School clubs that race in line-following competitions need a small two-wheel-drive robot car, sold as a kit or assembled. Students rebuild it, reprogram it and crash it, so every part must be replaceable with hand tools. It runs indoors on dusty printed courses with bridges. It must wait behind a start gate until the gate opens, and obey the referee's infrared remote.

Clubs teach on the Arduino Nano, which must plug in and keep its USB socket reachable. It measures 43.2 x 17.8 mm and has two rows of 15 pins at 2.54 mm pitch, 15.24 mm apart.

The maker is a small educational robotics firm with printers, hand tools and a soldering bench. It can buy from the usual local suppliers of machining, casting, moulding, sheet metal, cut plastics, circuit boards and catalogue parts.

| Subject | Target or limit |
|---|---|
| Yearly volume | 500 |
| Length, width, height | 180, 140, 50 mm at most |
| Mass ready to run | 300 g at most |
| Top speed on the flat | 6 m/s or more |
| Supply; rated power of motors and electronics | 11.1 V; 9 W |
| Running time per charge | 20 min or more |
| Line to follow | 20 mm wide |
| Travel measurement, each wheel | steps of 15 mm or finer |
| White start gate | seen from 500 mm |
| Bridges | 15 degree ramps with a sharp crest |
| Hand pressing the tyres to the floor | 100 N |
| Head-on hit at 3 m/s | battery not struck by other parts |
| Battery change | 2 min, without tools |
| Works cost | about 90 euros |

## Design

**1. What the course asks of the drive**

Speed, grip and bridges size the drive. I estimate 290 g ready to run, or 2.84 N. A 15 degree ramp then needs 2.84 x sin 15° = 0.74 N. A student's hand adds 50 N at each wheel, far more than racing does, so the hand sizes the shaft and bracket.

**2. Steering without a steering mechanism**

Two driven wheels on one axle steer by their speed difference, and two ball casters carry the nose. A steered front axle would add a servo, a linkage and two more wheels, and could not turn on the spot.

The axle sits at the back, with the line sensors 127 mm ahead. At 6 m/s that gives the program 21 ms between seeing the line and reaching it. Sensors 60 mm ahead would make a shorter car but leave only 10 ms. Eight sensors at 9.525 mm pitch always put two over a 20 mm line that lies within the row.

**3. Wheel and gearmotor together**

I choose a stock 41 mm soft-tyred wheel and a 12 V, 4000 rpm gearmotor.

- Speed at 11.1 V: 3700 / 60 x 0.1288 m = 7.9 m/s unloaded. A 30 mm wheel gives 5.8 m/s, and would also bring the 16 mm gearhead down into the plate.
- Torque: 3 mN m x 3.24 x 0.85 = 8.3 mN m rated at each wheel. The ramp needs 0.74 / 2 x 20.5 = 7.6 mN m. That leaves little for rolling drag, but for so short a climb the motor can go up to its current limit, 19 mN m.
- Grip: with 60% of the weight on the drive wheels and a friction coefficient of 1, both assumed, a tyre slips at about 17.5 mN m. The current limit allows 19 mN m, but acceleration shifts more weight onto these wheels, so whether the limit costs any has to be measured.

The motors lie end to end, with 7 mm between the cans for their leads. Each wheel's hub sits directly on the gearhead shaft, which saves a second pair of bearings.

**4. The hand on the wheels**

The wheel's middle is 9.25 mm outside the shaft's clip groove, its weakest section at 2.3 mm diameter. The stress is 50 x 9.25 / 1.19 = 390 MPa. Annealed 420 stainless yields at about 345 MPa, hardened at over 1000, so the shaft must be ordered hardened.

The hand pushes down about 6 mm inside the motor's face and the floor pushes up 11.8 mm outside it. That bends the bracket with 50 x 17.8 = 890 N mm. In 1.5 mm S355 steel, 14 mm wide at the bend, this gives 170 MPa, half of yield. The bracket is symmetrical, so one part serves both sides.

**5. One flat plate carries everything**

The chassis is 2.5 mm acrylic, its top 9.5 mm above the floor. Alternatives lose as follows:

- A circuit board as chassis would be about eight times the size of a separate 59 x 38 mm carrier for the Nano, motor bridges and remote receiver, and one crack would scrap the electronics.
- Aluminium of that thickness weighs 2.3 times as much.
- A moulded chassis needs a large tool, which 500 a year would have to pay for within the cost aim.

Acrylic needs only one laser set-up. The price is brittleness, and thread-lockers that craze it must be kept away.

The nose is 118 mm wide because it carries casters 92 mm apart. Their 12 mm soft polyethylene cups snap through 11.4 mm holes.

**6. Low sensors against high bridges**

The array hangs 0.3 mm below the plate, its board 5.9 mm above the floor, which keeps the sensors close to the line. At the foot of a 15 degree ramp the surface rises about 3 mm under the sensors, which stand roughly 4 mm up.

The crest is harder. Midway along the 115.5 mm wheelbase it rises 57.75 x tan 7.5° = 7.6 mm, but the plate's underside is at 7.0 and the battery strap at 6.0. Flat wafer-head screws under the carrier help, yet the belly clears only about 12 degrees. Raising the plate would need spacers above the array and lift the battery. As drawn it scrapes. Plate and strap must rise by more than 7.6 - 6.0 = 1.6 mm midway. The gearheads clear their brackets' feet by only 12.5 - 11.0 = 1.5 mm, so the axle end must stay as it is and casters more than 2 x 1.6 = 3.2 mm taller must lift the nose. That also lifts the sensors, 127 mm ahead of the axle, by 3.2 x 127 / 115.5 = 3.5 mm, nearly double their height. Which caster is tall enough, and how the array then stays low without striking the ramp's foot, has still to be worked out. Do the buyer's ramps meet without a flat deck? That crest rises 57.75 x tan 15° = 15.5 mm, beyond this layout.

**7. Counting wheel travel**

A six-pointed star turns with each wheel and a small reflectance sensor on the motor bracket watches it. Twelve edges a turn give 128.8 / 12 = 10.7 mm steps. Motors with built-in encoders would be longer, and only 7 mm is free between the cans.

The star is aluminium, dyed black with a dye that infrared passes. The wheel behind it absorbs infrared. It sits on the aluminium hub's hexagon, trapped between flange and wheel.

**8. Seeing the gate over the ribbon**

A folded steel bracket lifts the gate sensor's middle to 34.9 mm, above the ribbon's loop at the nose. Its small ABS case separates emitters from receiver and narrows their view. This is the one part that earns a mould: it is tiny, and every opening draws straight out of its back.

**9. Current and battery**

Each bridge is limited to 64 / 68 = 0.94 A. With 0.16 A for electronics that makes 2.04 A; I allow 2.1 A at most, within the 3 A battery plug and the 2.5 A fuse. The small slide switch carries only 0.5 A, so it controls a transistor.

An 800 mAh pack lasts 0.8 / 2.1 h = 23 min even at that limit.

The pack rests on three hook-and-loop pads under a releasable tie. I estimate 50 N of shear hold. At 3 m/s its energy is ½ x 0.0575 x 3² = 0.26 J, so on these alone it would slide 5 mm; the sensor bracket is 6 mm ahead of the pack, but only 5 mm ahead of the strap round it. That would leave no margin before steel strikes the cells, which can catch fire.

So a steel stop on the plate, open for ribbon and strap, holds the pack's front from the start through two rubber pads 5 mm thick. I estimate their stiffness at 130 N/mm together. They give 1.7 mm, since 50 x 1.7 + ½ x 130 x 1.7² = 270 N mm, or 0.27 J, and the strap stays 3.3 mm clear of the sensor bracket. The stop's own wall, which crosses below its notch 4 mm ahead of the strap, is nearer: 4 - 1.7 = 2.3 mm stays free there. Their 130 x 1.7 = 220 N acts 10.75 mm above the stop's two feet and bends each with 220 x 10.75 / 2 = 1180 N mm. In 1.5 mm S355, 10.8 mm wide beside the screw hole, this gives 290 MPa, below the yield of 355. The strength of the stop, and of the acrylic under its screws, must be crash-tested at full speed with a dummy pack.

**10. Where the wires go**

- The ten-wire ribbon, 14.5 mm wide, runs under the pack through a 16.7 mm gap between pads, then between the stop's feet and through the sensor bracket.
- Encoder wires run under the carrier to windows in the motor brackets.
- Gate wires pass over the pack and are moved aside to change it.
- Motor and battery leads go to screw terminals; sensors use push-on plugs.

**Making**

- Plate: laser-cut acrylic.
- Motor and sensor brackets, battery stop: laser-cut S355, bent and powder coated; the motor bracket is also tapped.
- Hubs: turned from 6061-T6, then milled and tapped.
- Stars: laser-cut 5052 aluminium, tumbled, anodised and dyed.
- Encoder tape and battery pads: laser-cut.
- Gate case: injection-moulded ABS.
- Carrier, array, encoder and gate boards: FR4, assembled by a board supplier.
- Bought: gearmotors, wheels, casters, Nano, pack, connectors, rubber strip for the stop's pads, spacers and fasteners.

**Assembly and service**

1. Snap the casters into the plate.
2. Join each gearmotor and bracket; add encoder board, hub, star, wheel and snap ring.
3. Screw both drives down from below.
4. Fit the array, battery stop with its pads, sensor bracket, spacers, carrier and Nano.
5. Push on the signal plugs, fit the gate sensor and connect the motor leads.
6. Lay the pack on its pads, against the stop, strap it and plug it in.

A wheel comes off with its snap ring. The 7 mm between the cans is too little to draw a gearmotor's shaft out of its bracket, so the whole drive comes off the plate first, by its six foot screws; then wheel, hub and two M2 screws release the motor. All else unscrews, unplugs, unsnaps or peels off, and soldered parts are changed with their board or motor, so hand tools suffice.

**Check against the brief**

| Target | Verdict |
|---|---|
| Volume, 500 a year | Met: only the small gate case needs a mould |
| Size | Met: 153.8 x 118.6 mm; 42.2 mm over the pins, under 46 over the wires |
| Mass | Estimated 290 g, only 10 g under the limit; to be weighed |
| Speed | 7.9 m/s unloaded; to be tested on a course |
| 11.1 V, 9 W | Met: two 4 W motors and 0.8 W of electronics make 8.8 W; peak input is about 23 W |
| Running time | Met by calculation: 23 min at the current limit |
| 20 mm line | Met: at least two sensors over it |
| Travel steps | Met: 10.7 mm |
| Gate at 500 mm | To be tested, also for disturbance of the 38 kHz remote |
| Bridges | Ramp foot met; sharp crest missed, about 12 degrees clear |
| 100 N hand | Shaft and bracket hold by calculation; acrylic round the foot screws to be tested |
| 3 m/s hit | Stop holds by calculation: the pack moves 1.7 mm, with 4 mm free ahead of its strap; to be crash-tested |
| Battery change | No tools needed; time to be tested |
| Nano | Met: plugs in, USB at the side |
| Cost | Not costed: part prices and assembly time must be added up before release; served by the flat plate, common bracket and stock drive parts |

Other weak spots remain. A crash at 6 m/s carries four times the energy of one at 3 m/s and would bend the battery stop; see 9. Before release it needs thicker sheet and deeper pads, sized to keep steel off the cells within the 10 g of mass left. A jammed motor takes 0.94² x 8 = 7 W, so the program must cut it off within 0.5 s. Students rewrite that program, so each motor also has a resettable fuse on the carrier against burns; a jam test must still size it. The pack must be unplugged for storage. Forgotten, a plain one can drain too far and burn when charged, so this one is ordered with a built-in cut-off, whose board takes 4 mm of its length. There is no separate stop button: the power switch cuts both drives. The carrier has a receiver for the referee's remote, whose reception is untested. So is dust, which can cost grip, clog the casters and dim the line sensors.

**A low belly**

The model that follows doesn't have the higher nose asked for in 6. It must be made before release.

design.py (build123d, millimetres) builds the pieces and their assembly, and ends with product, the parts list, where each made piece names the folder of its shop programs. Its other words: bodies: what moves as one, the first standing still; joins: how the copies of a body hold; joints: a tree, each at 0 in the pose drawn; holds_by: the pair that keeps a setting, or hand, or load; stops: copies that meet at the end of a range; couples: gears, screws, belts and cables; rolls: how it runs on the floor; cables: drawn only; order: each copy with the way it comes from, and how far; show: about six seconds of the product at work; slack: loose by nature, but captive; along: threaded on before the wire is fixed; yearly: how many are made in a year; spec: the ratings, loads, sizes and flows of such a product; drives: what moves each axis. Part 1 of 2:

FILE: design.py
"""Line-following racing robot: two gearmotors on one axle, two ball casters, an open acrylic chassis.

x runs along the axle to the robot's left, the nose points to -y, and the origin lies on the floor under the axle.
"""

import math

from build123d import *


# Standard parts: ISO 7045 pan head (across, high), ISO 4032 nut (across flats, high), thread pitch, clearance hole
PAN_HEAD = {1.6: (3.2, 1.3), 2: (4, 1.6), 2.5: (5, 2.1), 3: (5.6, 2.4)}
NUT = {2: (4, 1.6), 3: (5.5, 2.4)}
PITCH = {1.6: 0.35, 2: 0.4, 2.5: 0.45, 3: 0.5}
CLEAR = {1.6: 1.8, 2: 2.2, 2.5: 2.7, 3: 3.2}
CUT_CLEAR = {2: 2.4, 2.5: 2.9, 3: 3.4}  # ISO 273 medium, for hole patterns that the laser cuts
WAFER_HEAD = (6, 0.8)
WASHER_D, WASHER_T = 5, 0.3
PRESS, GROUND_PRESS = 0.03, 0.02  # a turned and a ground seat are so much over their reamed hole
RUN = 0.04  # a running shaft is so much under its reamed hole
DRAFT, CHAMFER, SEAM = 1, 0.3, 0.15

# Wheel: stock 1-5/8 x 0.4 inch, for a 1/2 inch hexagon hub
WHEEL_D, WHEEL_W, TREAD_EDGE = 41, 10, 1.2
AXLE_Z, WHEEL_X = WHEEL_D / 2, 52.8
RIM_D, RIM_BORE, BOSS_D, BOSS_W = 30.5, 25, 19.5, 7
WEB_T, WEB_FILLET = 2.5, 0.7
KEY_D, KEY_HOLE_D, KEY_HOLE_R, KEY_HOLES = 37, 1.6, 16.4, 12  # the tread keys through a pierced flange

# Encoder target: an aluminium star between hub flange and wheel. The dye of its black anodising is clear to infrared, which the wheel's carbon black absorbs
TARGET_D, TARGET_ROOT_D, TARGET_T, TARGET_MARKS = 24.6, 17, 0.5, 6

# Hub and its 1/2 inch snap ring
HEX_AF, HEX_PLAY, HEX_CORNER_D, HEX_LEAD, WHEEL_PLAY = 12.7, 0.15, 14.4, 0.5, 0.15
FLANGE_D, FLANGE_W, NOSE_D, HUB_L = 15, 1.5, 12.6, 12
RING_GROOVE_D, RING_GROOVE_W, RING_T = 11.9, 1, 0.9
RING_D, RING_EYE_R, RING_EYE_ANGLE = 14.6, 7.8, 33
RING_TURN = {1: 155, -1: 65}  # where the eyes stand on each wheel
HUB_X = WHEEL_X - BOSS_W / 2 - TARGET_T - FLANGE_W
SET_SCREW_AT, SET_SCREW_L = 4.5, 4  # M3, under the wheel

# Chassis plate
PLATE_T, PLATE_TOP = 2.5, 9.5
PLATE_UNDER = PLATE_TOP - PLATE_T
SIDE_X, LOBE_X = 45, 59
WAIST_Y, WAIST_IN, WAIST_FLAT, WAIST_SLOPE = -68.7, 4.5, 10, 10.7
SLOT_X, SLOT_W, SLOT_L, SLOT_TIP = (31.3, 38.7), 3.5, 45.2, 3
EAR_Y = -34
EAR = [(SIDE_X, 12), (50, 7), (55.3, 7), (LOBE_X, 3)]  # half an ear, from its middle line
EAR_SLOT = [(54, 1.1), (53.1, 2), (48.2, 2), (44.3, 6), (44.3, 7.7), (45.8, 7.9), (49.5, 4.2), (54.6, 4.2), (56.6, 2.1)]
TAIL = [(0, 17.5), (2, 15), (10.8, 15), (15, 17.7), (30.2, 17.7), (34.7, 21.3), (40.7, 21.3), (SIDE_X, 17)]
NOSE = [(SIDE_X, -91.5), (49.7, -96.2), (55.3, -96.2), (LOBE_X, -100), (LOBE_X, -112.7), (52.7, -126), (43.7, -126), (37.3, -132.5),
        (28.7, -132.5), (22.5, -130.5), (11.2, -130.5), (10.3, -132), (9, -129.2), (3, -129.2), (0, -132.3)]
TAIL_ARROW = [(0, 10.7), (3, 5)]
NOSE_SLOT_L, NOSE_SLOT_W, NOSE_SLOT_TIP, SPARE_ROW_Y = 41, 3.6, 2.5, -124.7
SPARE_HOLES = [(24, -101, 3.2), (38.3, -101, 3.2), (46.7, -98.8, 2.6), (51, -103.9, 6), (55.3, -109, 2.6), (34.5, -125.7, 2.4)]
TIE_SLOT = (4.5, 2.5)

# Casters
CASTER_X, CASTER_Y, CASTER_D, CASTER_TOP, CASTER_BORE = 46, -115.5, 12, 15, 10.2
CASTER_BARB, CASTER_PLAY = 0.3, 0.1  # the cup snaps through the plate, which then sits in its neck
CASTER_SEAT = CASTER_D - 2 * CASTER_BARB
BALL_D, CASTER_FLANGE_D, CASTER_FLANGE_T, CASTER_LIP_D, CASTER_LIP_Z = 9.5, 14, 1, 10.4, 2.6

# Motor bracket
BRACKET_T, BEND_R, FACE_X = 1.5, 1.2, 41
BRACKET_AXIS = AXLE_Z - PLATE_TOP
FOOT_W, FOOT_LOBE_R, FOOT_SCREW_Y = 14, 2.4, 9.4
FOOT_SCREW_X, FOOT_SCREW_PITCH = 26.2, 11.2
FOOT_SCREWS = [(FOOT_SCREW_X + k * FOOT_SCREW_PITCH, side * FOOT_SCREW_Y) for k in (-1, 0, 1) for side in (1, -1)]  # M2.5, tapped in the sheet
FOOT_TOOTH = (8, 3.4, 11.6)  # the middle lobe: root, tip, reach
WING_Y, WING_LOW, WING_HIGH, WING_CHAMFER = 16.3, 4.2, 17, 1
HUMP = [(6.5, WING_HIGH), (2.7, 19.8)]
ENCODER_Y, ENCODER_SCREW_Z = 11.8, 14.4
WINDOW, WINDOW_Z = (5.4, 4.2), 7.8

# Gearmotor's gearhead: z runs outward along the axle from the face that lies on the bracket
GEARHEAD_D, GEARHEAD_L, GEARHEAD_TURN = 16, 11.5, 40
SLEEVE_WALL, REAR_RIM, FRONT_RIM = 0.5, 1.2, 1.5
PLATE_SPIGOT_D = GEARHEAD_D - 2 * SLEEVE_WALL - 0.2
REAR_T, FRONT_T = 2, 3
GEAR_ROOM = GEARHEAD_L - REAR_T - FRONT_T
MOUNT_SPAN, MOUNT_ANGLE = 11, 90 - GEARHEAD_TURN  # two M2 holes of the 16 mm gearmotor face
POST_D, POST_SEAT, POST_SPIGOT_L, POST_R, POST_ANGLE = 3, 2, 1.8, 5.6, 125
MODULE, PINION_TEETH, WHEEL_TEETH, PINION_SHIFT, BACKLASH, CENTRES = 0.3, 10, 18, 0.3, 0.02, 4.3
STAGE = WHEEL_TEETH / PINION_TEETH
JOURNAL, JOURNAL_L, LAY_SEAT, LAY_SEAT_L, LAY_PINION_W, LAY_GEAR_W, END_PLAY = 2, 1.8, 2.2, 2.3, 4.1, 1.8, 0.1
OUTPUT_SEAT, OUTPUT_GEAR_W = 2.5, 2.6
BUSH_D, COLLAR_D, COLLAR_L = 5, 6, 2.5  # the bush ends flush with the front plate, clear of the lay pinion
SHAFT_D, SHAFT_OUT, SHAFT_FLAT, SHAFT_FLAT_L = 3, 18, 1, 11  # 3 mm D-shaft
CLIP_GROOVE_D, CLIP_GROOVE_W, CLIP_D, CLIP_T = 2.3, 0.65, 6, 0.6  # DIN 6799
SHAFT_ROOT = -FRONT_T - END_PLAY
CLIP_Z = COLLAR_L + 0.05
NECK_D, NECK_L = 5, HUB_X - FACE_X - CLIP_Z - CLIP_T  # the hub's neck stops on the clip, and so sets the track and the encoder's gap

# Gearmotor's 050 can motor: z runs outward from its front face
CAN_D, CAN_AF, CAN_L, CAN_EDGE, LABEL_T, LABEL_L = 15.4, 12, 26, 0.7, 0.1, 22.3
CRIMP_W, CRIMP_L, CRIMP_ANGLE, DIMPLE_D, DIMPLE_GRID = 1.6, 0.8, 40, 1.8, (6.4, 6.8)
CAN_WALL, CAN_FRONT, CAP_T = 0.5, 1.5, 2
MOTOR_SEAT, MOTOR_BOSS_L, MOTOR_SCREW_SPAN, ROTOR_SHAFT_D = 4.5, 1.3, 9, 1.5
MOTOR_BOSS_D = MOTOR_SEAT - RUN
ARMATURE_D, ARMATURE_L, ARMATURE_Z, AIR_GAP, MAGNET_W = 10, 13, -17.5, 0.25, 8.5
COIL_D, COIL_END, COMMUTATOR_D, COMMUTATOR_L = 8.4, 1.8, 3.2, 3.5
MOTOR_PINION_Z, MOTOR_PINION_W = 1.8, 2.6
TAG_R, TAG, TAG_OUT = 5.3, (1.6, 0.3), 1.8
MOTOR_RPM, MOTOR_RATED, MOTOR_STALL, GEAR_EFFICIENCY = 13000, 0.003, 0.011, 0.85  # at 12 V, in N m; estimates for this size of motor
STALL_AMPS, LIMIT_KOHM = 1.5, 68
LIMIT_AMPS = 64 / LIMIT_KOHM  # the limit resistor of each DRV8871 bridge sets it

# Boards: headers and sockets have the 2.54 mm grid and 0.64 mm square pins
GRID, PIN, PIN_HOLE, PIN_OUT, PIN_TAIL = 2.54, 0.64, 1, 6, 1.2
SMALL_BOARD_T, WIRE_HOLE = 0.8, 0.7
ENCODER, ENCODER_HOLE_DOWN = (8, 12.7), 2.6
ENCODER_PADS = [(k * 1.7, WINDOW_Z - 1.2 - ENCODER_SCREW_Z) for k in (-1, 0, 1)]
ENCODER_EYE = (1.25, -4.6)  # toward the axle, over the middle of the star's points; mirrored on the right board
ENCODER_TAPE_L, ENCODER_TAPE_T = 7, 0.2  # insulates the board, and keeps it from turning about its screw
ARRAY, ARRAY_Y, ARRAY_ROW_IN, ARRAY_SCREW_X = (75, 12.7), -118.5, 2.1, 34.5
ARRAY_TOP = PLATE_UNDER - WASHER_T  # its sensors clear the foot of a 15 degree ramp
ARRAY_HEADER_X, ARRAY_PINS, ARRAY_BASE = -3, 11, 1.5
ARRAY_EYES, ARRAY_EYE_PITCH, ARRAY_EYE_Y = 8, 9.525, -8.5  # 3/8 inch pitch
CARRIER, CARRIER_T, CARRIER_R, CARRIER_Y = (59, 38), 1.6, 8, -34.5
CARRIER_SCREWS = [(sx * 25.5, sy * 8.5) for sx in (1, -1) for sy in (1, -1)]
SPACER_AF, SPACER_L, SPACER_SCREW_L = 5, 10, 6
CARRIER_Z = PLATE_TOP + SPACER_L
CARRIER_TOP = CARRIER_Z + CARRIER_T
TERMINAL_X, TERMINAL_Y, TERMINAL_PITCH, TERMINAL_HOLE = (18, 0, -18), 13.7, 3.5, 1.2
TERMINAL_W, TERMINAL_MOUTH, TERMINAL_MOUTH_Z, TERMINAL_SCREW_Z, TERMINAL_PIN = 7.2, (2.5, 3.4), 2.6, 7, 1
TERMINAL_SIDE = [(-4.2, 0), (2.6, 0), (2.6, 5), (2, 8.7), (-2.6, 8.7), (-4.2, 4.5)]
SWITCH_X, SWITCH_Y, SWITCH, SWITCH_TRAVEL, SWITCH_HOLE, KNOB = 9, 14, (8.6, 3.7, 3.6), 2, 0.8, 1.5
HEADER_Y, HEADER_PINS, HEADER_BASE = -13, 19, 2.5
SOCKET_H, WIRELESS_X, WIRELESS_PINS = 8.5, 25, 4
RECEIVER_X, RECEIVER_Y, RECEIVER, RECEIVER_LEAD, RECEIVER_HOLE = -25.3, -3.8, (6, 7, 3.5), 2, 0.9
DRIVER_X = 19.4
PLUG_W, PLUG_L, PLUG_BORE = 2.5, 12, 2

# Processor module (Arduino Nano), from the middle of its board's top
NANO, NANO_PINS, NANO_ROW = (43.2, 17.8, 1.6), 15, 3 * GRID
NANO_TOP = CARRIER_TOP + SOCKET_H + HEADER_BASE + NANO[2]
CHIP_X, CHIP_W, BUTTON_X, LAMP_X, RESISTOR_X, ICSP_X, USB_X = -5.4, 7, 4.9, 12, 8.8, 7.5 * GRID, -19
LAMP_ROWS = [k * 2.1 for k in (-1.5, -0.5, 0.5, 1.5)]
RESONATOR_AT, USB, USB_WALL = (-0.3, 4.2), (9.2, 7.7, 3.9), 0.35

# Sensor bracket: from the front face of its upright
STAND_T, STAND_W, STAND_H, STAND_Y = 1.2, 35, 20.5, -107
STAND_SCREW_X, STAND_SCREW_Y = 9.8, -4.4
STAND_FOOT = [(STAND_W / 2, -2), (11.5, -8.8), (10, -7.6), (7, -7.6), (4.5, -4)]
SHELF = [(STAND_W / 2, 12.5), (7.3, 2.7), (6.3, 2.7), (6.3, 11.5), (5, 12.5), (2.6, 12.5), (0, 10.2)]
SHELF_HOLE, SHELF_HOLE_AF = (14.5, 6), 3
RIBBON_SLOT, RIBBON_SLOT_Z, SIGHT_SLOT, SIGHT_SLOT_Z, STAND_SLOT_TIP = (27.5, 3), 7.3, (14, 2.8), 14.9, 2
DIAMOND, DIAMOND_X, DIAMOND_Z, DART_W, DART_Z = (1.6, 2.8), (11.5, 15.2), 14.2, 2, 11.9

# Gate sensor: z runs forward from the open back
GATE, GATE_WALL, GATE_EDGE, GATE_BACK_Y, GATE_PAD_T = (11.8, 8.8, 8.3), 1.1, 1.2, -96.2, 0.5
GATE_WINDOW, GATE_WINDOWS = 1.6, [(-2.9, 1.8), (-2.9, -1.8), (2.3, 1.7), (2.3, -1.1)]
GATE_ARC_R, GATE_ARC_W, GATE_ARC_DEPTH = 1.9, 0.5, 0.2  # a half ring under the receiver's window
GATE_BOARD, GATE_SEAT_Z = (9.3, 6.3), 2.5
GATE_POCKETS, GATE_POCKET_H, GATE_POCKET_DEPTH = [(-3, 2.8), (2, 5.4)], 5.8, 1.1  # middle and width, for emitters and receiver
GATE_PADS = [(0, k * 1.7) for k in (-1, 0, 1)]  # the wires' solder joints stand in the receiver's pocket, beside the rib
GATE_Z = PLATE_TOP + STAND_H + GATE_PAD_T + GATE[1] / 2

# Battery, its tie and its plugs
BATTERY_Y, BATTERY_W, BATTERY_H, BATTERY_R, WRAP_T = -76, 25, 18, 3.5, 0.3
BATTERY_ROWS = [(-24.5, 2.5, 2, 6.5), (-23.5, 1.2, 1, 4.3), (-21.5, 0.4, 0.3, 2.2), (-19, 0.1, 0, 0.8), (-15, 0, 0, 0), (24.5, 0, 0, 0), (26, 0.3, 0.3, 0.3),
                (27.2, 1.2, 1.2, 1.2), (27.8, 2.8, 2.8, 2.8)]  # x, and how far sides, bottom and top draw in
CORDS, CORD_PITCH, CORD_GAP, CORD_H = 13, 1.5, 0.5, 0.2  # of the filament tape over the cells' ends
PAD, PAD_X, PAD_SQUEEZE = (8, 18, 5), (-16.7, 8, 16.7), 0.5
BATTERY_Z = PLATE_TOP + PAD[2] - PAD_SQUEEZE
TIE_X, TIE_W, TIE_T, TIE_HEAD, TIE_TEETH, TIE_PITCH = 3.7, 2.5, 1, (4.6, 4.6, 4.4), 15, 1.2
RCY_BACK, RCY_FRONT, RCY_SOCKET, RCY_PLUG, RCY_PITCH = (35, -24, 31), (34.5, -47, 26.5), (4, 6.6, 17), (2.9, 5.4, 13), 2.5
RCY_TAIL = (3.4, 6, 7)
BALANCE_AT, BALANCE, BALANCE_PITCH = (-25.5, CARRIER_Y), (7.5, 10.6, 4), 2.5
SIGNAL_D, MOTOR_WIRE_D, LEAD_D, BALANCE_D = 1.4, 1.6, 2, 1.2
RIBBON_X, RIBBON_PITCH = -11.6, 1.45

# Battery stop, of the motor brackets' sheet: from the front face of its wall. Its pads touch the battery
STOP_PAD, STOP_PAD_X, STOP_PAD_Z = (12, 5, 10), 14, 6.5
STOP_Y = BATTERY_Y - BATTERY_W / 2 - STOP_PAD[1] - BRACKET_T
STOP_W, STOP_OPENING = 56, (28, 4.5)  # the ribbon passes through the opening
STOP_FOOT = [(STOP_W / 2, -12), (19, -12), (19, -10.5), (13, -6.3)]
STOP_WALL = [(STOP_W / 2, 4), (20, 16.5), (7, 16.5), (7, 10)]
STOP_SCREW_X, STOP_SCREW_Y = SPARE_HOLES[0][0], SPARE_HOLES[0][1] - STOP_Y  # in the plate's first pair of spare holes

BASE = (Align.CENTER, Align.CENTER, Align.MIN)
TOP = (Align.CENTER, Align.CENTER, Align.MAX)
FLIP = Rot(180, 0, 0)


def polar(r, angle):
    return r * math.cos(math.radians(angle)), r * math.sin(math.radians(angle))


def opposite(r, angle):
    return [polar(r, angle), polar(r, angle + 180)]


def row(count, middle=0, pitch=GRID):
    return [middle + (k - (count - 1) / 2) * pitch for k in range(count)]


def both_sides(half):
    """The closed outline of which half is the side x >= 0."""
    return half + [(-x, y) for x, y in reversed(half) if x]


def pointed_slot(length, width, tip):
    return both_sides([(length / 2 - tip, width / 2), (length / 2, 0), (length / 2 - tip, -width / 2)])


def section(points):
    """A half section of (radius, z), to revolve about z."""
    with BuildSketch(Plane.XZ) as half:
        Polygon(*points, align=None)
    return half.sketch


def waist(x):
    """The inward bow of the waist, on a line that runs at x before and after it."""
    half = WAIST_FLAT / 2
    return [(x, WAIST_Y + half + WAIST_SLOPE), (x - WAIST_IN, WAIST_Y + half), (x - WAIST_IN, WAIST_Y - half), (x, WAIST_Y - half - WAIST_SLOPE)]


# Chassis

def make_chassis_plate():
    ear = [(x, EAR_Y + y) for x, y in EAR] + [(x, EAR_Y - y) for x, y in reversed(EAR)]
    ear_slot = [(x, EAR_Y + y) for x, y in EAR_SLOT] + [(x, EAR_Y - y) for x, y in reversed(EAR_SLOT)]
    back, front = WAIST_Y + SLOT_L / 2, WAIST_Y - SLOT_L / 2
    waist_slots = [[(x, back + SLOT_TIP), (x + SLOT_W / 2, back), *waist(x + SLOT_W / 2), (x + SLOT_W / 2, front),
                    (x, front - SLOT_TIP), (x - SLOT_W / 2, front), *waist(x - SLOT_W / 2)[::-1], (x - SLOT_W / 2, back)] for x in SLOT_X]
    holes = [*SPARE_HOLES, (CASTER_X, CASTER_Y, CASTER_SEAT), (ARRAY_SCREW_X, ARRAY_Y, CUT_CLEAR[2]), (STAND_SCREW_X, STAND_Y + STAND_SCREW_Y, CUT_CLEAR[3]),
             *[(x, y, CUT_CLEAR[2.5]) for x, y in FOOT_SCREWS], *[(x, CARRIER_Y + y, CUT_CLEAR[3]) for x, y in CARRIER_SCREWS if x > 0]]
    with BuildPart() as plate:
        with BuildSketch():
            Polygon(*both_sides(TAIL + ear + waist(SIDE_X) + NOSE), align=None)
            for side in (1, -1):
                for slot in (ear_slot, *waist_slots):
                    Polygon(*[(side * x, y) for x, y in slot], align=None, mode=Mode.SUBTRACT)
                for x, y, d in holes:
                    with Locations((side * x, y)):
                        Circle(d / 2, mode=Mode.SUBTRACT)
                with Locations((TIE_X, BATTERY_Y + side * (BATTERY_W + TIE_SLOT[1]) / 2)):
                    SlotOverall(*TIE_SLOT, mode=Mode.SUBTRACT)
            with Locations((0, ARRAY_Y), (0, SPARE_ROW_Y)):
                Polygon(*pointed_slot(NOSE_SLOT_L, NOSE_SLOT_W, NOSE_SLOT_TIP), align=None, mode=Mode.SUBTRACT)
            Polygon(*both_sides(TAIL_ARROW), align=None, mode=Mode.SUBTRACT)
        extrude(amount=PLATE_T)
    return plate.part


def motor_foot():
    """The motor bracket's foot up to its bend, x from the motor's face."""
    first, last = (FOOT_SCREW_X - FACE_X + k * FOOT_SCREW_PITCH for k in (-1, 1))
    root, tip, reach = FOOT_TOOTH
    with BuildSketch() as foot:
        with Locations((first - FOOT_LOBE_R, 0)):
            Rectangle(FOOT_LOBE_R - first - BEND_R, FOOT_W, align=(Align.MIN, Align.CENTER))
        with Locations((first, 0), (last, 0)):
            SlotCenterToCenter(2 * FOOT_SCREW_Y, 2 * FOOT_LOBE_R, rotation=90)
        with Locations((FOOT_SCREW_X - FACE_X, 0)):
            Polygon(*both_sides([(tip / 2, reach), (root / 2, FOOT_W / 2), (root / 2, -FOOT_W / 2), (tip / 2, -reach)]), align=None)
    return foot.sketch


def motor_upright():
    """The motor bracket's upright above its bend, as (across, height)."""
    half = [(FOOT_W / 2, BEND_R + BRACKET_T), (FOOT_W / 2, WING_LOW), (WING_Y - WING_CHAMFER, WING_LOW), (WING_Y, WING_LOW + WING_CHAMFER),
            (WING_Y, WING_HIGH - WING_CHAMFER), (WING_Y - WING_CHAMFER, WING_HIGH), *HUMP]
    with BuildSketch() as upright:
        Polygon(*both_sides(half), align=None)
        with Locations((0, BRACKET_AXIS)):
            Circle(COLLAR_D / 2 + 0.15, mode=Mode.SUBTRACT)
        for side in (1, -1):
            with Locations((side * MOUNT_SPAN / 2, BRACKET_AXIS), (side * ENCODER_Y, ENCODER_SCREW_Z)):
                Circle(CUT_CLEAR[2] / 2, mode=Mode.SUBTRACT)
            with Locations((side * ENCODER_Y, WINDOW_Z)):
                RectangleRounded(*WINDOW, 0.5, mode=Mode.SUBTRACT)
    return upright.sketch


def bend_section(plane, centre, thickness, toward):
    """A quarter ring on plane, in the quadrant toward = (+-1, +-1) from its centre."""
    with BuildSketch(plane) as bend:
        with Locations(centre):
            Circle(BEND_R + thickness)
            Circle(BEND_R, mode=Mode.SUBTRACT)
            Rectangle(2 * BEND_R + thickness, 2 * BEND_R + thickness, align=[Align.MIN if t > 0 else Align.MAX for t in toward], mode=Mode.INTERSECT)
    return bend.sketch


def make_motor_bracket():
    with BuildPart() as bracket:
        extrude(motor_foot(), amount=BRACKET_T)
        extrude(bend_section(Plane.XZ, (-BEND_R, BEND_R + BRACKET_T), BRACKET_T, (1, -1)), amount=FOOT_W / 2, both=True)
        extrude(Plane.YZ * motor_upright(), amount=BRACKET_T)
        with Locations(*[(x - FACE_X, y, BRACKET_T) for x, y in FOOT_SCREWS]):
            Hole(2.5 / 2, BRACKET_T)  # tapped M2.5
    return bracket.part


def stand_foot():
    """The sensor bracket's foot up to its bend."""
    with BuildSketch() as foot:
        Polygon(*both_sides([(STAND_W / 2, -BEND_R), *STAND_FOOT]), align=None)
        with Locations((STAND_SCREW_X, STAND_SCREW_Y), (-STAND_SCREW_X, STAND_SCREW_Y)):
            Circle(CLEAR[3] / 2, mode=Mode.SUBTRACT)
    return foot.sketch


def stand_upright():
    """The sensor bracket's upright between its bends, as (across, height)."""
    with BuildSketch() as upright:
        with Locations((0, STAND_H / 2)):
            Rectangle(STAND_W, STAND_H - 2 * (BEND_R + STAND_T))
        for size, z in ((RIBBON_SLOT, RIBBON_SLOT_Z), (SIGHT_SLOT, SIGHT_SLOT_Z)):
            with Locations((0, z)):
                Polygon(*pointed_slot(*size, STAND_SLOT_TIP), align=None, mode=Mode.SUBTRACT)
        for side in (1, -1):
            with Locations(*[(side * x, DIAMOND_Z) for x in DIAMOND_X]):
                Polygon(*both_sides([(0, DIAMOND[1] / 2), (DIAMOND[0] / 2, 0), (0, -DIAMOND[1] / 2)]), align=None, mode=Mode.SUBTRACT)
            with Locations((side * sum(DIAMOND_X) / 2, DART_Z)):
                Polygon(*both_sides([(DART_W / 2, 0), (0, -DART_W)]), align=None, mode=Mode.SUBTRACT)
    return upright.sketch


def stand_shelf():
    """The sensor bracket's shelf behind its bend."""
    with BuildSketch() as shelf:
        Polygon(*both_sides([(STAND_W / 2, BEND_R + STAND_T), *SHELF]), align=None)
        with Locations(SHELF_HOLE, (-SHELF_HOLE[0], SHELF_HOLE[1])):
            RegularPolygon(SHELF_HOLE_AF / 2, 6, major_radius=False, rotation=90, mode=Mode.SUBTRACT)
    return shelf.sketch


def make_sensor_bracket():
    outer = BEND_R + STAND_T
    with BuildPart() as stand:
        extrude(stand_foot(), amount=STAND_T)
        extrude(bend_section(Plane.YZ, (-BEND_R, outer), STAND_T, (1, -1)), amount=STAND_W / 2, both=True)
        extrude(Plane.XZ * stand_upright(), amount=-STAND_T)
        extrude(bend_section(Plane.YZ, (outer, STAND_H - outer), STAND_T, (-1, 1)), amount=STAND_W / 2, both=True)
        extrude(Plane.XY.offset(STAND_H) * stand_shelf(), amount=-STAND_T)
    return stand.part


def make_battery_stop():
    """A wall on two feet, notched for the battery's tie."""
    outer = BEND_R + BRACKET_T
    with BuildPart() as stop:
        with BuildSketch():
            Polygon(*both_sides([(STOP_W / 2, -BEND_R), *STOP_FOOT]), align=None)
            with Locations((STOP_SCREW_X, STOP_SCREW_Y), (-STOP_SCREW_X, STOP_SCREW_Y)):
                Circle(CLEAR[3] / 2, mode=Mode.SUBTRACT)
        extrude(amount=BRACKET_T)
        extrude(bend_section(Plane.YZ, (-BEND_R, outer), BRACKET_T, (1, -1)), amount=STOP_W / 2, both=True)
        with BuildSketch(Plane.XZ):
            Polygon(*both_sides([(STOP_W / 2, outer), *STOP_WALL]), align=None)
        extrude(amount=-BRACKET_T)
        Box(STOP_OPENING[0], STOP_W, STOP_OPENING[1], align=BASE, mode=Mode.SUBTRACT)
    return stop.part


def make_caster_socket():
    cup, neck, under, shoulder = CASTER_D / 2, (CASTER_SEAT - CASTER_PLAY) / 2, PLATE_UNDER - CASTER_FLANGE_T, PLATE_TOP + CASTER_PLAY
    with BuildPart() as socket:
        revolve(section([(0, CASTER_LIP_Z), (CASTER_LIP_D / 2, CASTER_LIP_Z), (cup, under), (CASTER_FLANGE_D / 2, under), (CASTER_FLANGE_D / 2, PLATE_UNDER),
                         (neck, PLATE_UNDER), (neck, shoulder), (cup, shoulder + CASTER_BARB), (cup, CASTER_TOP - 0.8), (neck, CASTER_TOP), (CASTER_BORE / 2, CASTER_TOP),
                         (CASTER_BORE / 2, BALL_D - 1), (0, BALL_D - 1)]), Axis.Z)
        with Locations((0, 0, BALL_D / 2)):
            Sphere(BALL_D / 2 + 0.05, mode=Mode.SUBTRACT)
    return socket.part


def make_caster_ball():
    with BuildPart() as ball:
        Sphere(BALL_D / 2)
    return ball.part


# Gearmotor: the gearhead, its gears inside its sleeve

def gear_outline(teeth, shift=0):
    """20 degree involute teeth, the first on +x."""
    pressure = math.radians(20)
    pitch = MODULE * teeth / 2
    base, root, tip = pitch * math.cos(pressure), pitch + MODULE * (shift - 1.25), pitch + MODULE * (shift + 1)

    def half(r):
        rolled = math.acos(min(base / r, 1))
        thick = MODULE * (math.pi / 2 + 2 * shift * math.tan(pressure)) - BACKLASH
        return math.degrees(thick / (2 * pitch) + math.tan(pressure) - pressure - math.tan(rolled) + rolled)

    flank = (base, (base + tip) / 2, tip)
    with BuildSketch() as gear:
        with BuildLine():
            for k in range(teeth):
                at, step = 360 * k / teeth, 360 / teeth
                for way in (-1, 1):
                    Line(polar(root, at + way * half(base)), polar(base, at + way * half(base)))
                    ThreePointArc(*[polar(r, at + way * half(r)) for r in flank])
                ThreePointArc(polar(tip, at - half(tip)), polar(tip, at), polar(tip, at + half(tip)))
                ThreePointArc(polar(root, at + half(base)), polar(root, at + step / 2), polar(root, at + step - half(base)))
        make_face()
    return gear.sketch


def make_rear_plate():
    with BuildPart() as plate:
        Cylinder(GEARHEAD_D / 2, REAR_RIM, align=BASE)
        chamfer(plate.edges().filter_by(GeomType.CIRCLE), SEAM)
        Cylinder(PLATE_SPIGOT_D / 2, REAR_T, align=BASE)
        chamfer(plate.edges().sort_by(Axis.Z)[-1], CHAMFER)
        Hole(MOTOR_SEAT / 2)
        with Locations(*opposite(MOTOR_SCREW_SPAN / 2, 90)):
            Hole(CLEAR[1.6] / 2)
        with Locations(*opposite(POST_R, POST_ANGLE)):
            Hole(POST_SEAT / 2)
        with Locations((CENTRES, 0)):
            Hole(JOURNAL / 2)
    return plate.part


def make_front_plate():
    with BuildPart() as plate:
        Cylinder(GEARHEAD_D / 2, FRONT_RIM, align=TOP)
        chamfer(plate.edges().filter_by(GeomType.CIRCLE), SEAM)
        Cylinder(PLATE_SPIGOT_D / 2, FRONT_T, align=TOP)
        chamfer(plate.edges().sort_by(Axis.Z)[0], CHAMFER)
        Hole(BUSH_D / 2)
        with Locations(*opposite(MOUNT_SPAN / 2, MOUNT_ANGLE)):
            Hole(2 / 2)  # tapped M2
        with Locations(*opposite(POST_R, POST_ANGLE)):
            Hole(POST_SEAT / 2)
        with Locations((CENTRES, 0)):
            Hole(JOURNAL / 2)
    return plate.part


def make_post():
    with BuildPart() as post:
        Cylinder(POST_D / 2, GEAR_ROOM)
        Cylinder((POST_SEAT + PRESS) / 2, GEAR_ROOM + 2 * POST_SPIGOT_L)
        chamfer([post.edges().sort_by(Axis.Z)[k] for k in (0, -1)], CHAMFER)
    return post.part


SLEEVE_L = GEARHEAD_L - REAR_RIM - FRONT_RIM - END_PLAY


def make_sleeve():
    with BuildPart() as sleeve:
        Cylinder(GEARHEAD_D / 2, SLEEVE_L, align=BASE)
        chamfer(sleeve.edges().filter_by(GeomType.CIRCLE), SEAM)
        Hole(GEARHEAD_D / 2 - SLEEVE_WALL)
    return sleeve.part


def make_layshaft():
    """z = 0 is the shoulder that runs on the rear plate."""
    with BuildPart() as shaft:
        with Locations((0, 0, -JOURNAL_L)):
            Cylinder((JOURNAL - RUN) / 2, LAY_SEAT_L + LAY_PINION_W + 2 * JOURNAL_L, align=BASE)
        chamfer(shaft.edges().filter_by(GeomType.CIRCLE), CHAMFER)
        Cylinder((LAY_SEAT + GROUND_PRESS) / 2, LAY_SEAT_L, align=BASE)
        extrude(Plane.XY.offset(LAY_SEAT_L) * gear_outline(PINION_TEETH, PINION_SHIFT), amount=LAY_PINION_W)
    return shaft.part


def make_gear(width, bore):
    with BuildPart() as gear:
        extrude(gear_outline(WHEEL_TEETH), amount=width)
        Hole(bore / 2)
    return gear.part


def make_lay_gear():
    return make_gear(LAY_GEAR_W, LAY_SEAT)


def make_output_gear():
    return make_gear(OUTPUT_GEAR_W, OUTPUT_SEAT)


def make_bush():
    with BuildPart() as bush:
        Cylinder(COLLAR_D / 2, COLLAR_L, align=BASE)
        Cylinder((BUSH_D + PRESS) / 2, FRONT_T, align=TOP)
        chamfer([bush.edges().sort_by(Axis.Z)[k] for k in (0, -1)], CHAMFER)
        Hole(SHAFT_D / 2)
    return bush.part


def make_output_shaft():
    r, seat, groove = (SHAFT_D - RUN) / 2, (OUTPUT_SEAT + GROUND_PRESS) / 2, CLIP_Z + CLIP_GROOVE_W
    with BuildPart() as shaft:
        revolve(section([(0, SHAFT_ROOT - OUTPUT_GEAR_W), (seat, SHAFT_ROOT - OUTPUT_GEAR_W), (seat, SHAFT_ROOT), (r, SHAFT_ROOT), (r, CLIP_Z),
                         (CLIP_GROOVE_D / 2, CLIP_Z), (CLIP_GROOVE_D / 2, groove), (r, groove), (r, SHAFT_OUT), (0, SHAFT_OUT)]), Axis.Z)
        chamfer([shaft.edges().sort_by(Axis.Z)[k] for k in (0, -1)], CHAMFER)
        with Locations((0, SHAFT_FLAT, SHAFT_OUT)):
            Box(SHAFT_D, SHAFT_D, SHAFT_FLAT_L, align=(Align.CENTER, Align.MIN, Align.MAX), mode=Mode.SUBTRACT)
    return shaft.part


# Gearmotor: the motor

def can_outline(inset=0):
    with BuildSketch() as outline:
        Circle(CAN_D / 2 - inset)
        Rectangle(CAN_AF - 2 * inset, 2 * CAN_D, mode=Mode.INTERSECT)
    return outline.sketch


def make_motor_can():
    with BuildPart() as can:
        extrude(can_outline(), amount=-CAN_L)
        fillet(can.edges().group_by(Axis.Z)[-1], CAN_EDGE)
        extrude(Plane.XY.offset(-CAN_FRONT) * can_outline(CAN_WALL), amount=-CAN_L, mode=Mode.SUBTRACT)
        with Locations((0, 0, -CAN_L)):
            for way in (1, -1):
                Box(2 * CAN_D, CRIMP_W, CRIMP_L, rotation=(0, 0, way * CRIMP_ANGLE), align=BASE, mode=Mode.SUBTRACT)  # where the cap is crimped in
        Cylinder(MOTOR_BOSS_D / 2, MOTOR_BOSS_L, align=BASE)
        Hole((ROTOR_SHAFT_D + RUN) / 2)
        with Locations(*opposite(MOTOR_SCREW_SPAN / 2, 90)):
            Hole(1.6 / 2, CAN_FRONT)  # tapped M1.6
    return can.part


def make_motor_label():
    with BuildPart() as label:
        extrude(Plane.XY.offset(-CAN_EDGE) * can_outline(-LABEL_T), amount=-LABEL_L)
        extrude(can_outline(), amount=-CAN_L, mode=Mode.SUBTRACT)
    return label.part


def make_magnet():
    with BuildPart() as magnet:
        with BuildSketch(Plane.XY.offset(ARMATURE_Z - 0.5)):
            Circle(CAN_D / 2 - CAN_WALL)
            Circle(ARMATURE_D / 2 + AIR_GAP, mode=Mode.SUBTRACT)
            Rectangle(MAGNET_W, CAN_D, align=(Align.CENTER, Align.MIN), mode=Mode.INTERSECT)
        extrude(amount=ARMATURE_L + 1)
    return magnet.part


def make_brush_cap():
    with BuildPart() as cap:
        extrude(Plane.XY.offset(-CAN_L) * can_outline(CAN_WALL), amount=CAP_T)
        with Locations((0, 0, -CAN_L)):
            Cylinder(MOTOR_BOSS_D / 2, 1, align=TOP)
            Cylinder((ROTOR_SHAFT_D + RUN) / 2, CAP_T, align=BASE, mode=Mode.SUBTRACT)
            with GridLocations(*DIMPLE_GRID, 2, 2):
                Cylinder(DIMPLE_D / 2, CAP_T / 4, align=BASE, mode=Mode.SUBTRACT)
        with Locations(*[(x, y, -CAN_L) for x, y in opposite(TAG_R, 90)]):
            Box(*TAG, CAP_T, align=BASE, mode=Mode.SUBTRACT)
    return cap.part


def make_brush():
    """A solder tag that passes through the cap and carries a carbon brush."""
    with BuildPart() as brush:
        with Locations((0, TAG_R, -CAN_L - TAG_OUT)):
            Box(*TAG, TAG_OUT + CAP_T + 2.5, align=BASE)
        with Locations((0, TAG_R, -CAN_L + CAP_T + 1)):
            Box(TAG[0], TAG_R - COMMUTATOR_D / 2 - 0.02, 1.5, align=(Align.CENTER, Align.MAX, Align.MIN))
    return brush.part


def make_armature():
    with BuildPart() as armature:
        with BuildSketch(Plane.XY.offset(ARMATURE_Z)):
            Circle(ARMATURE_D / 2)
            Circle(COIL_D / 2, mode=Mode.SUBTRACT)
            with PolarLocations(ARMATURE_D / 2, 3, 60):
                Rectangle(3, 1.4, mode=Mode.SUBTRACT)
            Circle(COMMUTATOR_D / 2)
            with PolarLocations(COIL_D / 4, 3):
                Rectangle(COIL_D / 2 + 0.4, 1.6)
        extrude(amount=ARMATURE_L)
        with Locations((0, 0, 0.1 - CAN_L)):
            Cylinder(ROTOR_SHAFT_D / 2, CAN_L - 0.1 + MOTOR_PINION_Z + MOTOR_PINION_W, align=BASE)
    return armature.part


def make_winding():
    with BuildPart() as winding:
        with Locations((0, 0, ARMATURE_Z - COIL_END)):
            Cylinder(COIL_D / 2 - 0.2, ARMATURE_L + 2 * COIL_END, align=BASE)
        fillet(winding.edges().filter_by(GeomType.CIRCLE), 1.2)
        with Locations((0, 0, ARMATURE_Z - COIL_END)):
            Cylinder(COMMUTATOR_D / 2, COMMUTATOR_L + 1, align=TOP)
        add(make_armature(), mode=Mode.SUBTRACT)
    return winding.part


def make_motor_pinion():
    with BuildPart() as pinion:
        extrude(Plane.XY.offset(MOTOR_PINION_Z) * gear_outline(PINION_TEETH, PINION_SHIFT), amount=MOTOR_PINION_W)
        Hole(ROTOR_SHAFT_D / 2)
    return pinion.part


# Wheel

GROOVE_Z = FLANGE_W + TARGET_T + BOSS_W + WHEEL_PLAY


def make_hub():
    flange, corner, groove, nose = FLANGE_D / 2, HEX_CORNER_D / 2, RING_GROOVE_D / 2, NOSE_D / 2
    with BuildPart() as hub:
        revolve(section([(0, 0), (flange, 0), (flange, FLANGE_W), (corner, FLANGE_W), (corner, GROOVE_Z - HEX_LEAD), (corner - HEX_LEAD, GROOVE_Z), (groove, GROOVE_Z),
                         (groove, GROOVE_Z + RING_GROOVE_W), (nose, GROOVE_Z + RING_GROOVE_W), (nose, HUB_L), (0, HUB_L)]), Axis.Z)
        chamfer([hub.edges().sort_by(Axis.Z)[k] for k in (0, -1)], CHAMFER)
        Cylinder(NECK_D / 2, NECK_L, align=TOP)
        with BuildSketch(Plane.XY.offset(FLANGE_W)):
            Circle(FLANGE_D)
            RegularPolygon(HEX_AF / 2, 6, major_radius=False, mode=Mode.SUBTRACT)
        extrude(amount=HUB_L, mode=Mode.SUBTRACT)
        with Locations((0, 0, HUB_L), Pos(0, 0, -NECK_L) * FLIP):
            CounterSinkHole(SHAFT_D / 2, SHAFT_D / 2 + CHAMFER, HUB_L, 90)
        with Locations(Plane((0, HEX_AF / 2, SET_SCREW_AT), z_dir=(0, 1, 0))):
            Hole(3 / 2, HEX_AF / 2)  # tapped M3
    return hub.part


def lean(height):
    """What the draft takes off a wall of that height."""
    return height * math.tan(math.radians(DRAFT))


def core_section():
    rim, boss, web = WHEEL_W / 2, BOSS_W / 2, WEB_T / 2
    half = [(0, boss), (BOSS_D / 2, boss), (BOSS_D / 2 + lean(boss - web), web), (RIM_BORE / 2 - lean(rim - web), web), (RIM_BORE / 2, rim),
            (RIM_D / 2, rim), (RIM_D / 2 + lean(rim - web), web), (KEY_D / 2, web)]
    return section(half + [(r, -z) for r, z in reversed(half)])


def make_wheel_core():
    with BuildPart() as core:
        revolve(core_section(), Axis.Z)
        roots = core.edges().filter_by(GeomType.CIRCLE).filter_by(lambda e: e.radius < KEY_HOLE_R and abs(e.arc_center.Z) < WEB_T)
        fillet(roots, WEB_FILLET)
        with BuildSketch() as bore:
            RegularPolygon((HEX_AF + HEX_PLAY) / 2, 6, major_radius=False)
            fillet(bore.vertices(), WEB_FILLET)
        extrude(amount=BOSS_W / 2, both=True, taper=-DRAFT, mode=Mode.SUBTRACT)
        with PolarLocations(KEY_HOLE_R, KEY_HOLES, 180 / KEY_HOLES):
            Hole(KEY_HOLE_D / 2)
    return core.part


def make_tread():
    side, crown = WHEEL_W / 2, WHEEL_D / 2
    with BuildPart() as tread:
        revolve(section([(RIM_D / 2, -side), (crown - lean(side), -side), (crown, 0), (crown - lean(side), side), (RIM_D / 2, side)]), Axis.Z)
        fillet(tread.edges().filter_by(GeomType.CIRCLE).filter_by(lambda e: RIM_D / 2 + 1 < e.radius and e.arc_center.Z), TREAD_EDGE)
        add(make_wheel_core(), mode=Mode.SUBTRACT)
    return tread.part


def make_encoder_target():
    with BuildPart() as target:
        with BuildSketch():
            Circle(TARGET_D / 2)
            with PolarLocations(0, TARGET_MARKS, 180 / TARGET_MARKS):
                Polygon((0, 0), polar(TARGET_D, -90 / TARGET_MARKS), polar(TARGET_D, 90 / TARGET_MARKS), align=None, mode=Mode.SUBTRACT)
            Circle(TARGET_ROOT_D / 2)
            RegularPolygon(HEX_AF / 2 + HEX_PLAY, 6, major_radius=False, mode=Mode.SUBTRACT)
        extrude(amount=TARGET_T)
    return target.part


def make_snap_ring():
    eyes = [polar(RING_EYE_R, way * RING_EYE_ANGLE) for way in (1, -1)]
    with BuildPart() as ring:
        with BuildSketch():
            with Locations((-0.4, 0)):
                Circle(RING_D / 2)
            Polygon((0, 0), polar(RING_D, -RING_EYE_ANGLE), polar(RING_D, RING_EYE_ANGLE), align=None, mode=Mode.SUBTRACT)
            with PolarLocations(RING_EYE_R - 0.4, 2, -RING_EYE_ANGLE, 4 * RING_EYE_ANGLE):
                RectangleRounded(3.8, 3.2, 1.2)
            Circle(RING_GROOVE_D / 2, mode=Mode.SUBTRACT)
            with Locations(*eyes):
                Circle(0.6, mode=Mode.SUBTRACT)
        extrude(amount=RING_T)
    return ring.part


# Boards and sensors

def make_board(size, thickness, corner, holes, middle=(0, 0)):
    with BuildPart() as board:
        with BuildSketch():
            with Locations(middle):
                RectangleRounded(*size, corner)
            for d, places in holes:
                with Locations(*places):
                    Circle(d / 2, mode=Mode.SUBTRACT)
        extrude(amount=thickness)
    return board.part


NANO_HOLES = [(x, side * NANO_ROW) for side in (1, -1) for x in row(NANO_PINS)]
TERMINAL_POLES = [(x, TERMINAL_Y) for middle in TERMINAL_X for x in row(2, middle, TERMINAL_PITCH)]
ENCODER_MIDDLE = (0, ENCODER_HOLE_DOWN - ENCODER[1] / 2)
ARRAY_MIDDLE = (0, ARRAY_ROW_IN - ARRAY[1] / 2)


def make_carrier_board():
    return make_board(CARRIER, CARRIER_T, CARRIER_R, [
        (CLEAR[3], CARRIER_SCREWS),
        (PIN_HOLE, NANO_HOLES + [(x, HEADER_Y) for x in row(HEADER_PINS)] + [(WIRELESS_X, y) for y in row(WIRELESS_PINS)]),
        (TERMINAL_HOLE, TERMINAL_POLES),
        (SWITCH_HOLE, [(x, SWITCH_Y) for side in (1, -1) for x in row(3, side * SWITCH_X)]),
        (RECEIVER_HOLE, [(x, RECEIVER_Y) for x in row(3, RECEIVER_X)])])


def make_array_board():
    return make_board(ARRAY, SMALL_BOARD_T, 0.5, [(CLEAR[2], opposite(ARRAY_SCREW_X, 0)), (PIN_HOLE, [(x, 0) for x in row(ARRAY_PINS, ARRAY_HEADER_X)])], ARRAY_MIDDLE)


def make_encoder_board():
    return make_board(ENCODER, SMALL_BOARD_T, 0.5, [(CLEAR[2], [(0, 0)]), (WIRE_HOLE, ENCODER_PADS)], ENCODER_MIDDLE)


def make_right_encoder_board():
    return mirror(make_encoder_board(), Plane.YZ)


def make_encoder_tape():
    return make_board((ENCODER[0], ENCODER_TAPE_L), ENCODER_TAPE_T, 0.5, [(CUT_CLEAR[2], [(0, 0)])], (0, ENCODER_HOLE_DOWN - ENCODER_TAPE_L / 2))


def make_gate_board():
    return make_board(GATE_BOARD, SMALL_BOARD_T, 0.5, [(WIRE_HOLE, GATE_PADS)])


def gate_blank():
    """The outside of the gate sensor's case."""
    with BuildPart() as blank:
        with BuildSketch():
            RectangleRounded(*GATE[:2], GATE_EDGE)
        extrude(amount=GATE[2], taper=DRAFT / 2)
        fillet(blank.edges().group_by(Axis.Z)[-1], 0.4)
        with BuildSketch(Plane.XY.offset(GATE[2])):
            SlotArc(CenterArc(GATE_WINDOWS[3], GATE_ARC_R, 180, 180, mode=Mode.PRIVATE), GATE_ARC_W)
        extrude(amount=-GATE_ARC_DEPTH, mode=Mode.SUBTRACT)
    return blank.part


def make_gate_case():
    """A rib parts the emitters from the receiver, and deep windows narrow the beam to 9 degrees a side."""
    (width, height, depth), floor = GATE, GATE_SEAT_Z + GATE_POCKET_DEPTH
    with BuildPart() as case:
        add(gate_blank())
        with BuildSketch():
            RectangleRounded(width - 2 * GATE_WALL, height - 2 * GATE_WALL, 0.4)
        extrude(amount=GATE_SEAT_Z, taper=DRAFT / 2, mode=Mode.SUBTRACT)
        pockets = [((x, 0), (pocket, GATE_POCKET_H), GATE_SEAT_Z, floor) for x, pocket in GATE_POCKETS]
        windows = [(place, (GATE_WINDOW, GATE_WINDOW), floor, depth) for place in GATE_WINDOWS]
        for place, size, start, end in pockets + windows:
            for z in (start, end):
                with BuildSketch(Plane.XY.offset(z)):
                    with Locations(place):
                        RectangleRounded(*(side - lean(z - start) for side in size), 0.3)
            loft(ruled=True, mode=Mode.SUBTRACT)
    return case.part


def make_block(length, width, height):
    with BuildPart() as block:
        Box(length, width, height, align=BASE)
    return block.part


def make_gate_pad():
    return make_block(GATE[0] - 2 * GATE_EDGE, GATE[2] - 1, GATE_PAD_T)


def make_battery_pad():
    return make_block(*PAD)


# Connectors and switches: z = 0 lies on the board

def make_header(pins, base, board):
    with BuildPart() as header:
        with Locations(*[(x, 0) for x in row(pins)]):
            Box(GRID, PLUG_W, base, align=BASE)
            with Locations((0, 0, -board - PIN_TAIL)):
                Box(PIN, PIN, board + PIN_TAIL + base + PIN_OUT, align=BASE)
    return header.part


def make_socket(pins):
    with BuildPart() as socket:
        Box(pins * GRID, PLUG_W, SOCKET_H, align=BASE)
        with Locations(*[(x, 0) for x in row(pins)]):
            Box(PIN, PIN / 2, CARRIER_T + PIN_TAIL, align=TOP)
            with Locations((0, 0, SOCKET_H)):
                Box(PIN - 0.02, PIN - 0.02, PIN_OUT + 0.5, align=TOP, mode=Mode.SUBTRACT)
                Box(1.4, 1.4, 0.6, align=TOP, mode=Mode.SUBTRACT)
    return socket.part


def make_jumper_plug():
    with BuildPart() as plug:
        Box(PLUG_W, PLUG_W, PLUG_L, align=BASE)
        Box(PIN - 0.02, PIN - 0.02, PLUG_L, align=BASE, mode=Mode.SUBTRACT)
        with Locations((0, 0, PIN_OUT)):
            Box(PLUG_BORE, PLUG_BORE, PLUG_L, align=BASE, mode=Mode.SUBTRACT)
        with Locations((0, PLUG_W / 2, 2)):
            Box(1.3, 0.6, 3, align=BASE, mode=Mode.SUBTRACT)  # the contact's latch
    return plug.part


def make_terminal_clamp():
    """One pole: solder pin, wire cage and slotted screw."""
    with BuildPart() as clamp:
        with Locations((0, 0, TERMINAL_MOUTH_Z)):
            Cylinder(TERMINAL_PIN / 2, TERMINAL_MOUTH_Z + CARRIER_T + PIN_TAIL, align=TOP)
            Box(TERMINAL_MOUTH[0], 2, TERMINAL_MOUTH[1])
            Cylinder(1.2, TERMINAL_SCREW_Z - TERMINAL_MOUTH_Z, align=BASE)
        with Locations((0, 0, TERMINAL_SCREW_Z)):
            Box(0.5, 3, 0.6, align=TOP, mode=Mode.SUBTRACT)
        with Locations((0, 1, TERMINAL_MOUTH_Z)):
            Box(LEAD_D + 0.1, 2, LEAD_D + 0.1, mode=Mode.SUBTRACT)
    return clamp.part


def make_terminal_block():
    with BuildPart() as block:
        with BuildSketch(Plane.YZ):
            Polygon(*TERMINAL_SIDE, align=None)
        extrude(amount=TERMINAL_W / 2, both=True)
        with Locations(*[(x, 0) for x in row(2, 0, TERMINAL_PITCH)]):
            Hole(TERMINAL_PIN / 2)
            with Locations((0, 0, TERMINAL_MOUTH_Z)):
                Cylinder(1.35, TERMINAL_SCREW_Z, align=BASE, mode=Mode.SUBTRACT)
            with Locations((0, -1, TERMINAL_MOUTH_Z)):
                Box(TERMINAL_MOUTH[0], 5, TERMINAL_MOUTH[1], align=(Align.CENTER, Align.MIN, Align.CENTER), mode=Mode.SUBTRACT)
    return block.part


def make_switch_body():
    length, width, height = SWITCH
    with BuildPart() as body:
        Box(length - 0.6, width, height - 0.3, align=BASE)
        with Locations((0, 0, 1.5)):
            Box(2 * KNOB + SWITCH_TRAVEL + 1.5, 2.4, height, align=BASE, mode=Mode.SUBTRACT)
        with Locations(*[(x, 0) for x in row(3)]):
            Box(0.6, 0.3, CARRIER_T + PIN_TAIL, align=TOP)
    return body.part


def make_switch_frame():
    length, width, height = SWITCH
    with BuildPart() as frame:
        Box(length, width, height, align=BASE)
        Box(length - 0.6, width, height - 0.3, align=BASE, mode=Mode.SUBTRACT)
        Box(KNOB + SWITCH_TRAVEL, KNOB + 0.2, height, align=BASE, mode=Mode.SUBTRACT)
    return frame.part


def make_switch_slider():
    with BuildPart() as slider:
        with Locations((0, 0, 1.53)):
            Box(2 * KNOB + 1, 2.3, SWITCH[2] - 1.86, align=BASE)
            Box(KNOB, KNOB, SWITCH[2] + 0.5, align=BASE)
    return slider.part


def make_receiver():
    """It lies on its back; the origin is the middle lead's hole."""
    width, length, height = RECEIVER
    with BuildPart() as receiver:
        with Locations((0, RECEIVER_LEAD + length / 2)):
            Box(width, length, height, align=BASE)
            with Locations((0, 0.5, height)):
                Sphere(2.1, 0, 90, align=BASE)
        with Locations(*[(x, 0, 1.5) for x in row(3)]):
            Box(0.5, 0.4, 1.5 + CARRIER_T + PIN_TAIL, align=TOP)
            Box(0.5, RECEIVER_LEAD + 0.5, 0.4, align=(Align.CENTER, Align.MIN, Align.MAX))
    return receiver.part


# Processor module: z = 0 is the top of its board

def make_module_board():
    with BuildPart() as board:
        Box(*NANO, align=TOP)
        with GridLocations((NANO_PINS + 1) * GRID, 2 * NANO_ROW, 2, 2):
            Hole(0.9)
        with Locations(*NANO_HOLES):
            Hole(PIN_HOLE / 2)
    return board.part


def make_module_pin():
    with BuildPart() as pin:
        Box(PIN, PIN, NANO[2] + HEADER_BASE + PIN_OUT, align=TOP)
        Cone(0.85, 0.35, 0.8, align=BASE)  # its solder joint
        Cylinder(0.3, 1.4, align=BASE)
    return pin.part


def make_module_strip():
    with BuildPart() as strip:
        with Locations((0, 0, -NANO[2])):
            Box(NANO_PINS * GRID, PLUG_W, HEADER_BASE, align=TOP)
            with Locations(*[(x, 0) for x in row(NANO_PINS)]):
                Box(PIN, PIN, HEADER_BASE, align=TOP, mode=Mode.SUBTRACT)
    return strip.part


def make_module_chip():
    with BuildPart() as chip:
        with Locations((0, 0, 0.1)):
            Box(CHIP_W, CHIP_W, 1.1, align=BASE)
        chamfer(chip.edges().group_by(Axis.Z)[-1], 0.2)
    return chip.part


def make_module_leads():
    with BuildPart() as leads:
        with GridLocations(0.8, 0, 8, 1):
            Box(0.4, CHIP_W + 2.4, 0.6, align=BASE)
        with GridLocations(0, 0.8, 1, 8):
            Box(CHIP_W + 2.4, 0.4, 0.6, align=BASE)
        with Locations((0, 0, 0.1)):
            Box(CHIP_W, CHIP_W, 1, align=BASE, mode=Mode.SUBTRACT)
    return leads.part


def usb_outline(inset):
    """The Mini-B shell seen from its mouth."""
    half, height = USB[1] / 2 - inset, USB[2] - inset
    with BuildSketch(Plane.YZ.offset(-USB[0] / 2)) as outline:
        Polygon(*both_sides([(half, height), (half, 2.2), (half - 0.55, 1.5), (half - 0.55, inset)]), align=None)
        fillet(outline.vertices(), 0.6 - inset)
    return outline.sketch

def make_module_usb():
    """Mini-B socket, its mouth toward -x."""
    length, width, height = USB
    with BuildPart() as usb:
        extrude(usb_outline(0), amount=length)
        extrude(usb_outline(USB_WALL), amount=6, mode=Mode.SUBTRACT)
        with Locations((0, 0, 2.3)):
            Box(length - 2, 4.6, 1)  # the contacts' tongue
        with BuildSketch(Plane.XY.offset(height)):
            for x, y, size, way in ((-1.6, 2.3, (3.6, 1.7), 1), (-1.6, -2.3, (3.6, 1.7), 1), (-1, 0, (3.6, 2), -1)):  # spring tongues
                with Locations((x, y)):
                    Rectangle(*size)
                with Locations((x + way * 0.5, y)):
                    Rectangle(size[0], size[1] - 0.9, mode=Mode.SUBTRACT)
            with Locations((3.2, 0)):
                Rectangle(0.7, 4.4)  # the tab that keeps the insert in
            with Locations((2.5, 0)):
                Rectangle(1.4, 2)
        extrude(amount=-USB_WALL - 0.05, mode=Mode.SUBTRACT)
        with GridLocations(5.5, 0, 2, 1):
            Box(1.6, width + 2.2, USB_WALL, align=BASE)  # solder tabs
        with Locations(*[(length / 2, y) for y in row(5, 0, 0.8)]):
            Box(2, 0.4, USB_WALL, align=BASE)
    return usb.part


def make_module_button():
    with BuildPart() as button:
        Box(3.6, 6, 1.7, align=BASE)
        Box(1.4, 3, 2.5, align=BASE)
        Box(0.7, 8, 0.4, align=BASE)
    return button.part


def make_module_icsp():
    with BuildPart() as base:
        Box(2 * GRID, 3 * GRID, HEADER_BASE, align=BASE)
        with GridLocations(GRID, GRID, 2, 3):
            Box(PIN, PIN, HEADER_BASE, align=BASE, mode=Mode.SUBTRACT)
    return base.part


# Battery: z = 0 is its underside

def battery_body(rows, inset):
    with BuildPart() as body:
        for x, sides, bottom, top in rows:
            with BuildSketch(Plane.YZ.offset(x)):
                with Locations((0, (BATTERY_H + bottom - top) / 2)):
                    RectangleRounded(BATTERY_W - 2 * (sides + inset), BATTERY_H - bottom - top - 2 * inset, BATTERY_R - inset)
        loft(ruled=True)
    return body.part


def make_battery_cells():
    """Three pouch cells, with filament tape over both ends."""
    first, last = BATTERY_ROWS[0], BATTERY_ROWS[-1]
    with BuildPart() as cells:
        add(battery_body(BATTERY_ROWS, WRAP_T))
        for x, reach in ((first[0], BATTERY_ROWS[2][0] - first[0]), (last[0], 2 * CORD_H)):
            with Locations(*[(x, y) for y in row(CORDS, 0, CORD_PITCH)]):
                Box(2 * reach, CORD_GAP, BATTERY_H, align=BASE, mode=Mode.SUBTRACT)
        add(battery_body([(first[0] + CORD_H, *first[1:]), *BATTERY_ROWS[1:-1], (last[0] - CORD_H, *last[1:])], WRAP_T + CORD_H))
    return cells.part


def make_battery_wrap():
    with BuildPart() as wrap:
        add(battery_body(BATTERY_ROWS[2:], 0))
        add(battery_body(BATTERY_ROWS, WRAP_T), mode=Mode.SUBTRACT)
    return wrap.part


def tie_outline(grown):
    """Round the battery and under the plate."""
    bottom = PLATE_UNDER - BATTERY_Z
    with BuildSketch() as outline:
        with Locations((0, (BATTERY_H + bottom) / 2)):
            Rectangle(BATTERY_W + 2 * grown, BATTERY_H - bottom + 2 * grown)
        fillet(outline.vertices().group_by(Axis.Y)[-1], BATTERY_R + grown)
        if grown:
            fillet(outline.vertices().group_by(Axis.Y)[0], grown)
    return Plane.YZ * outline.sketch
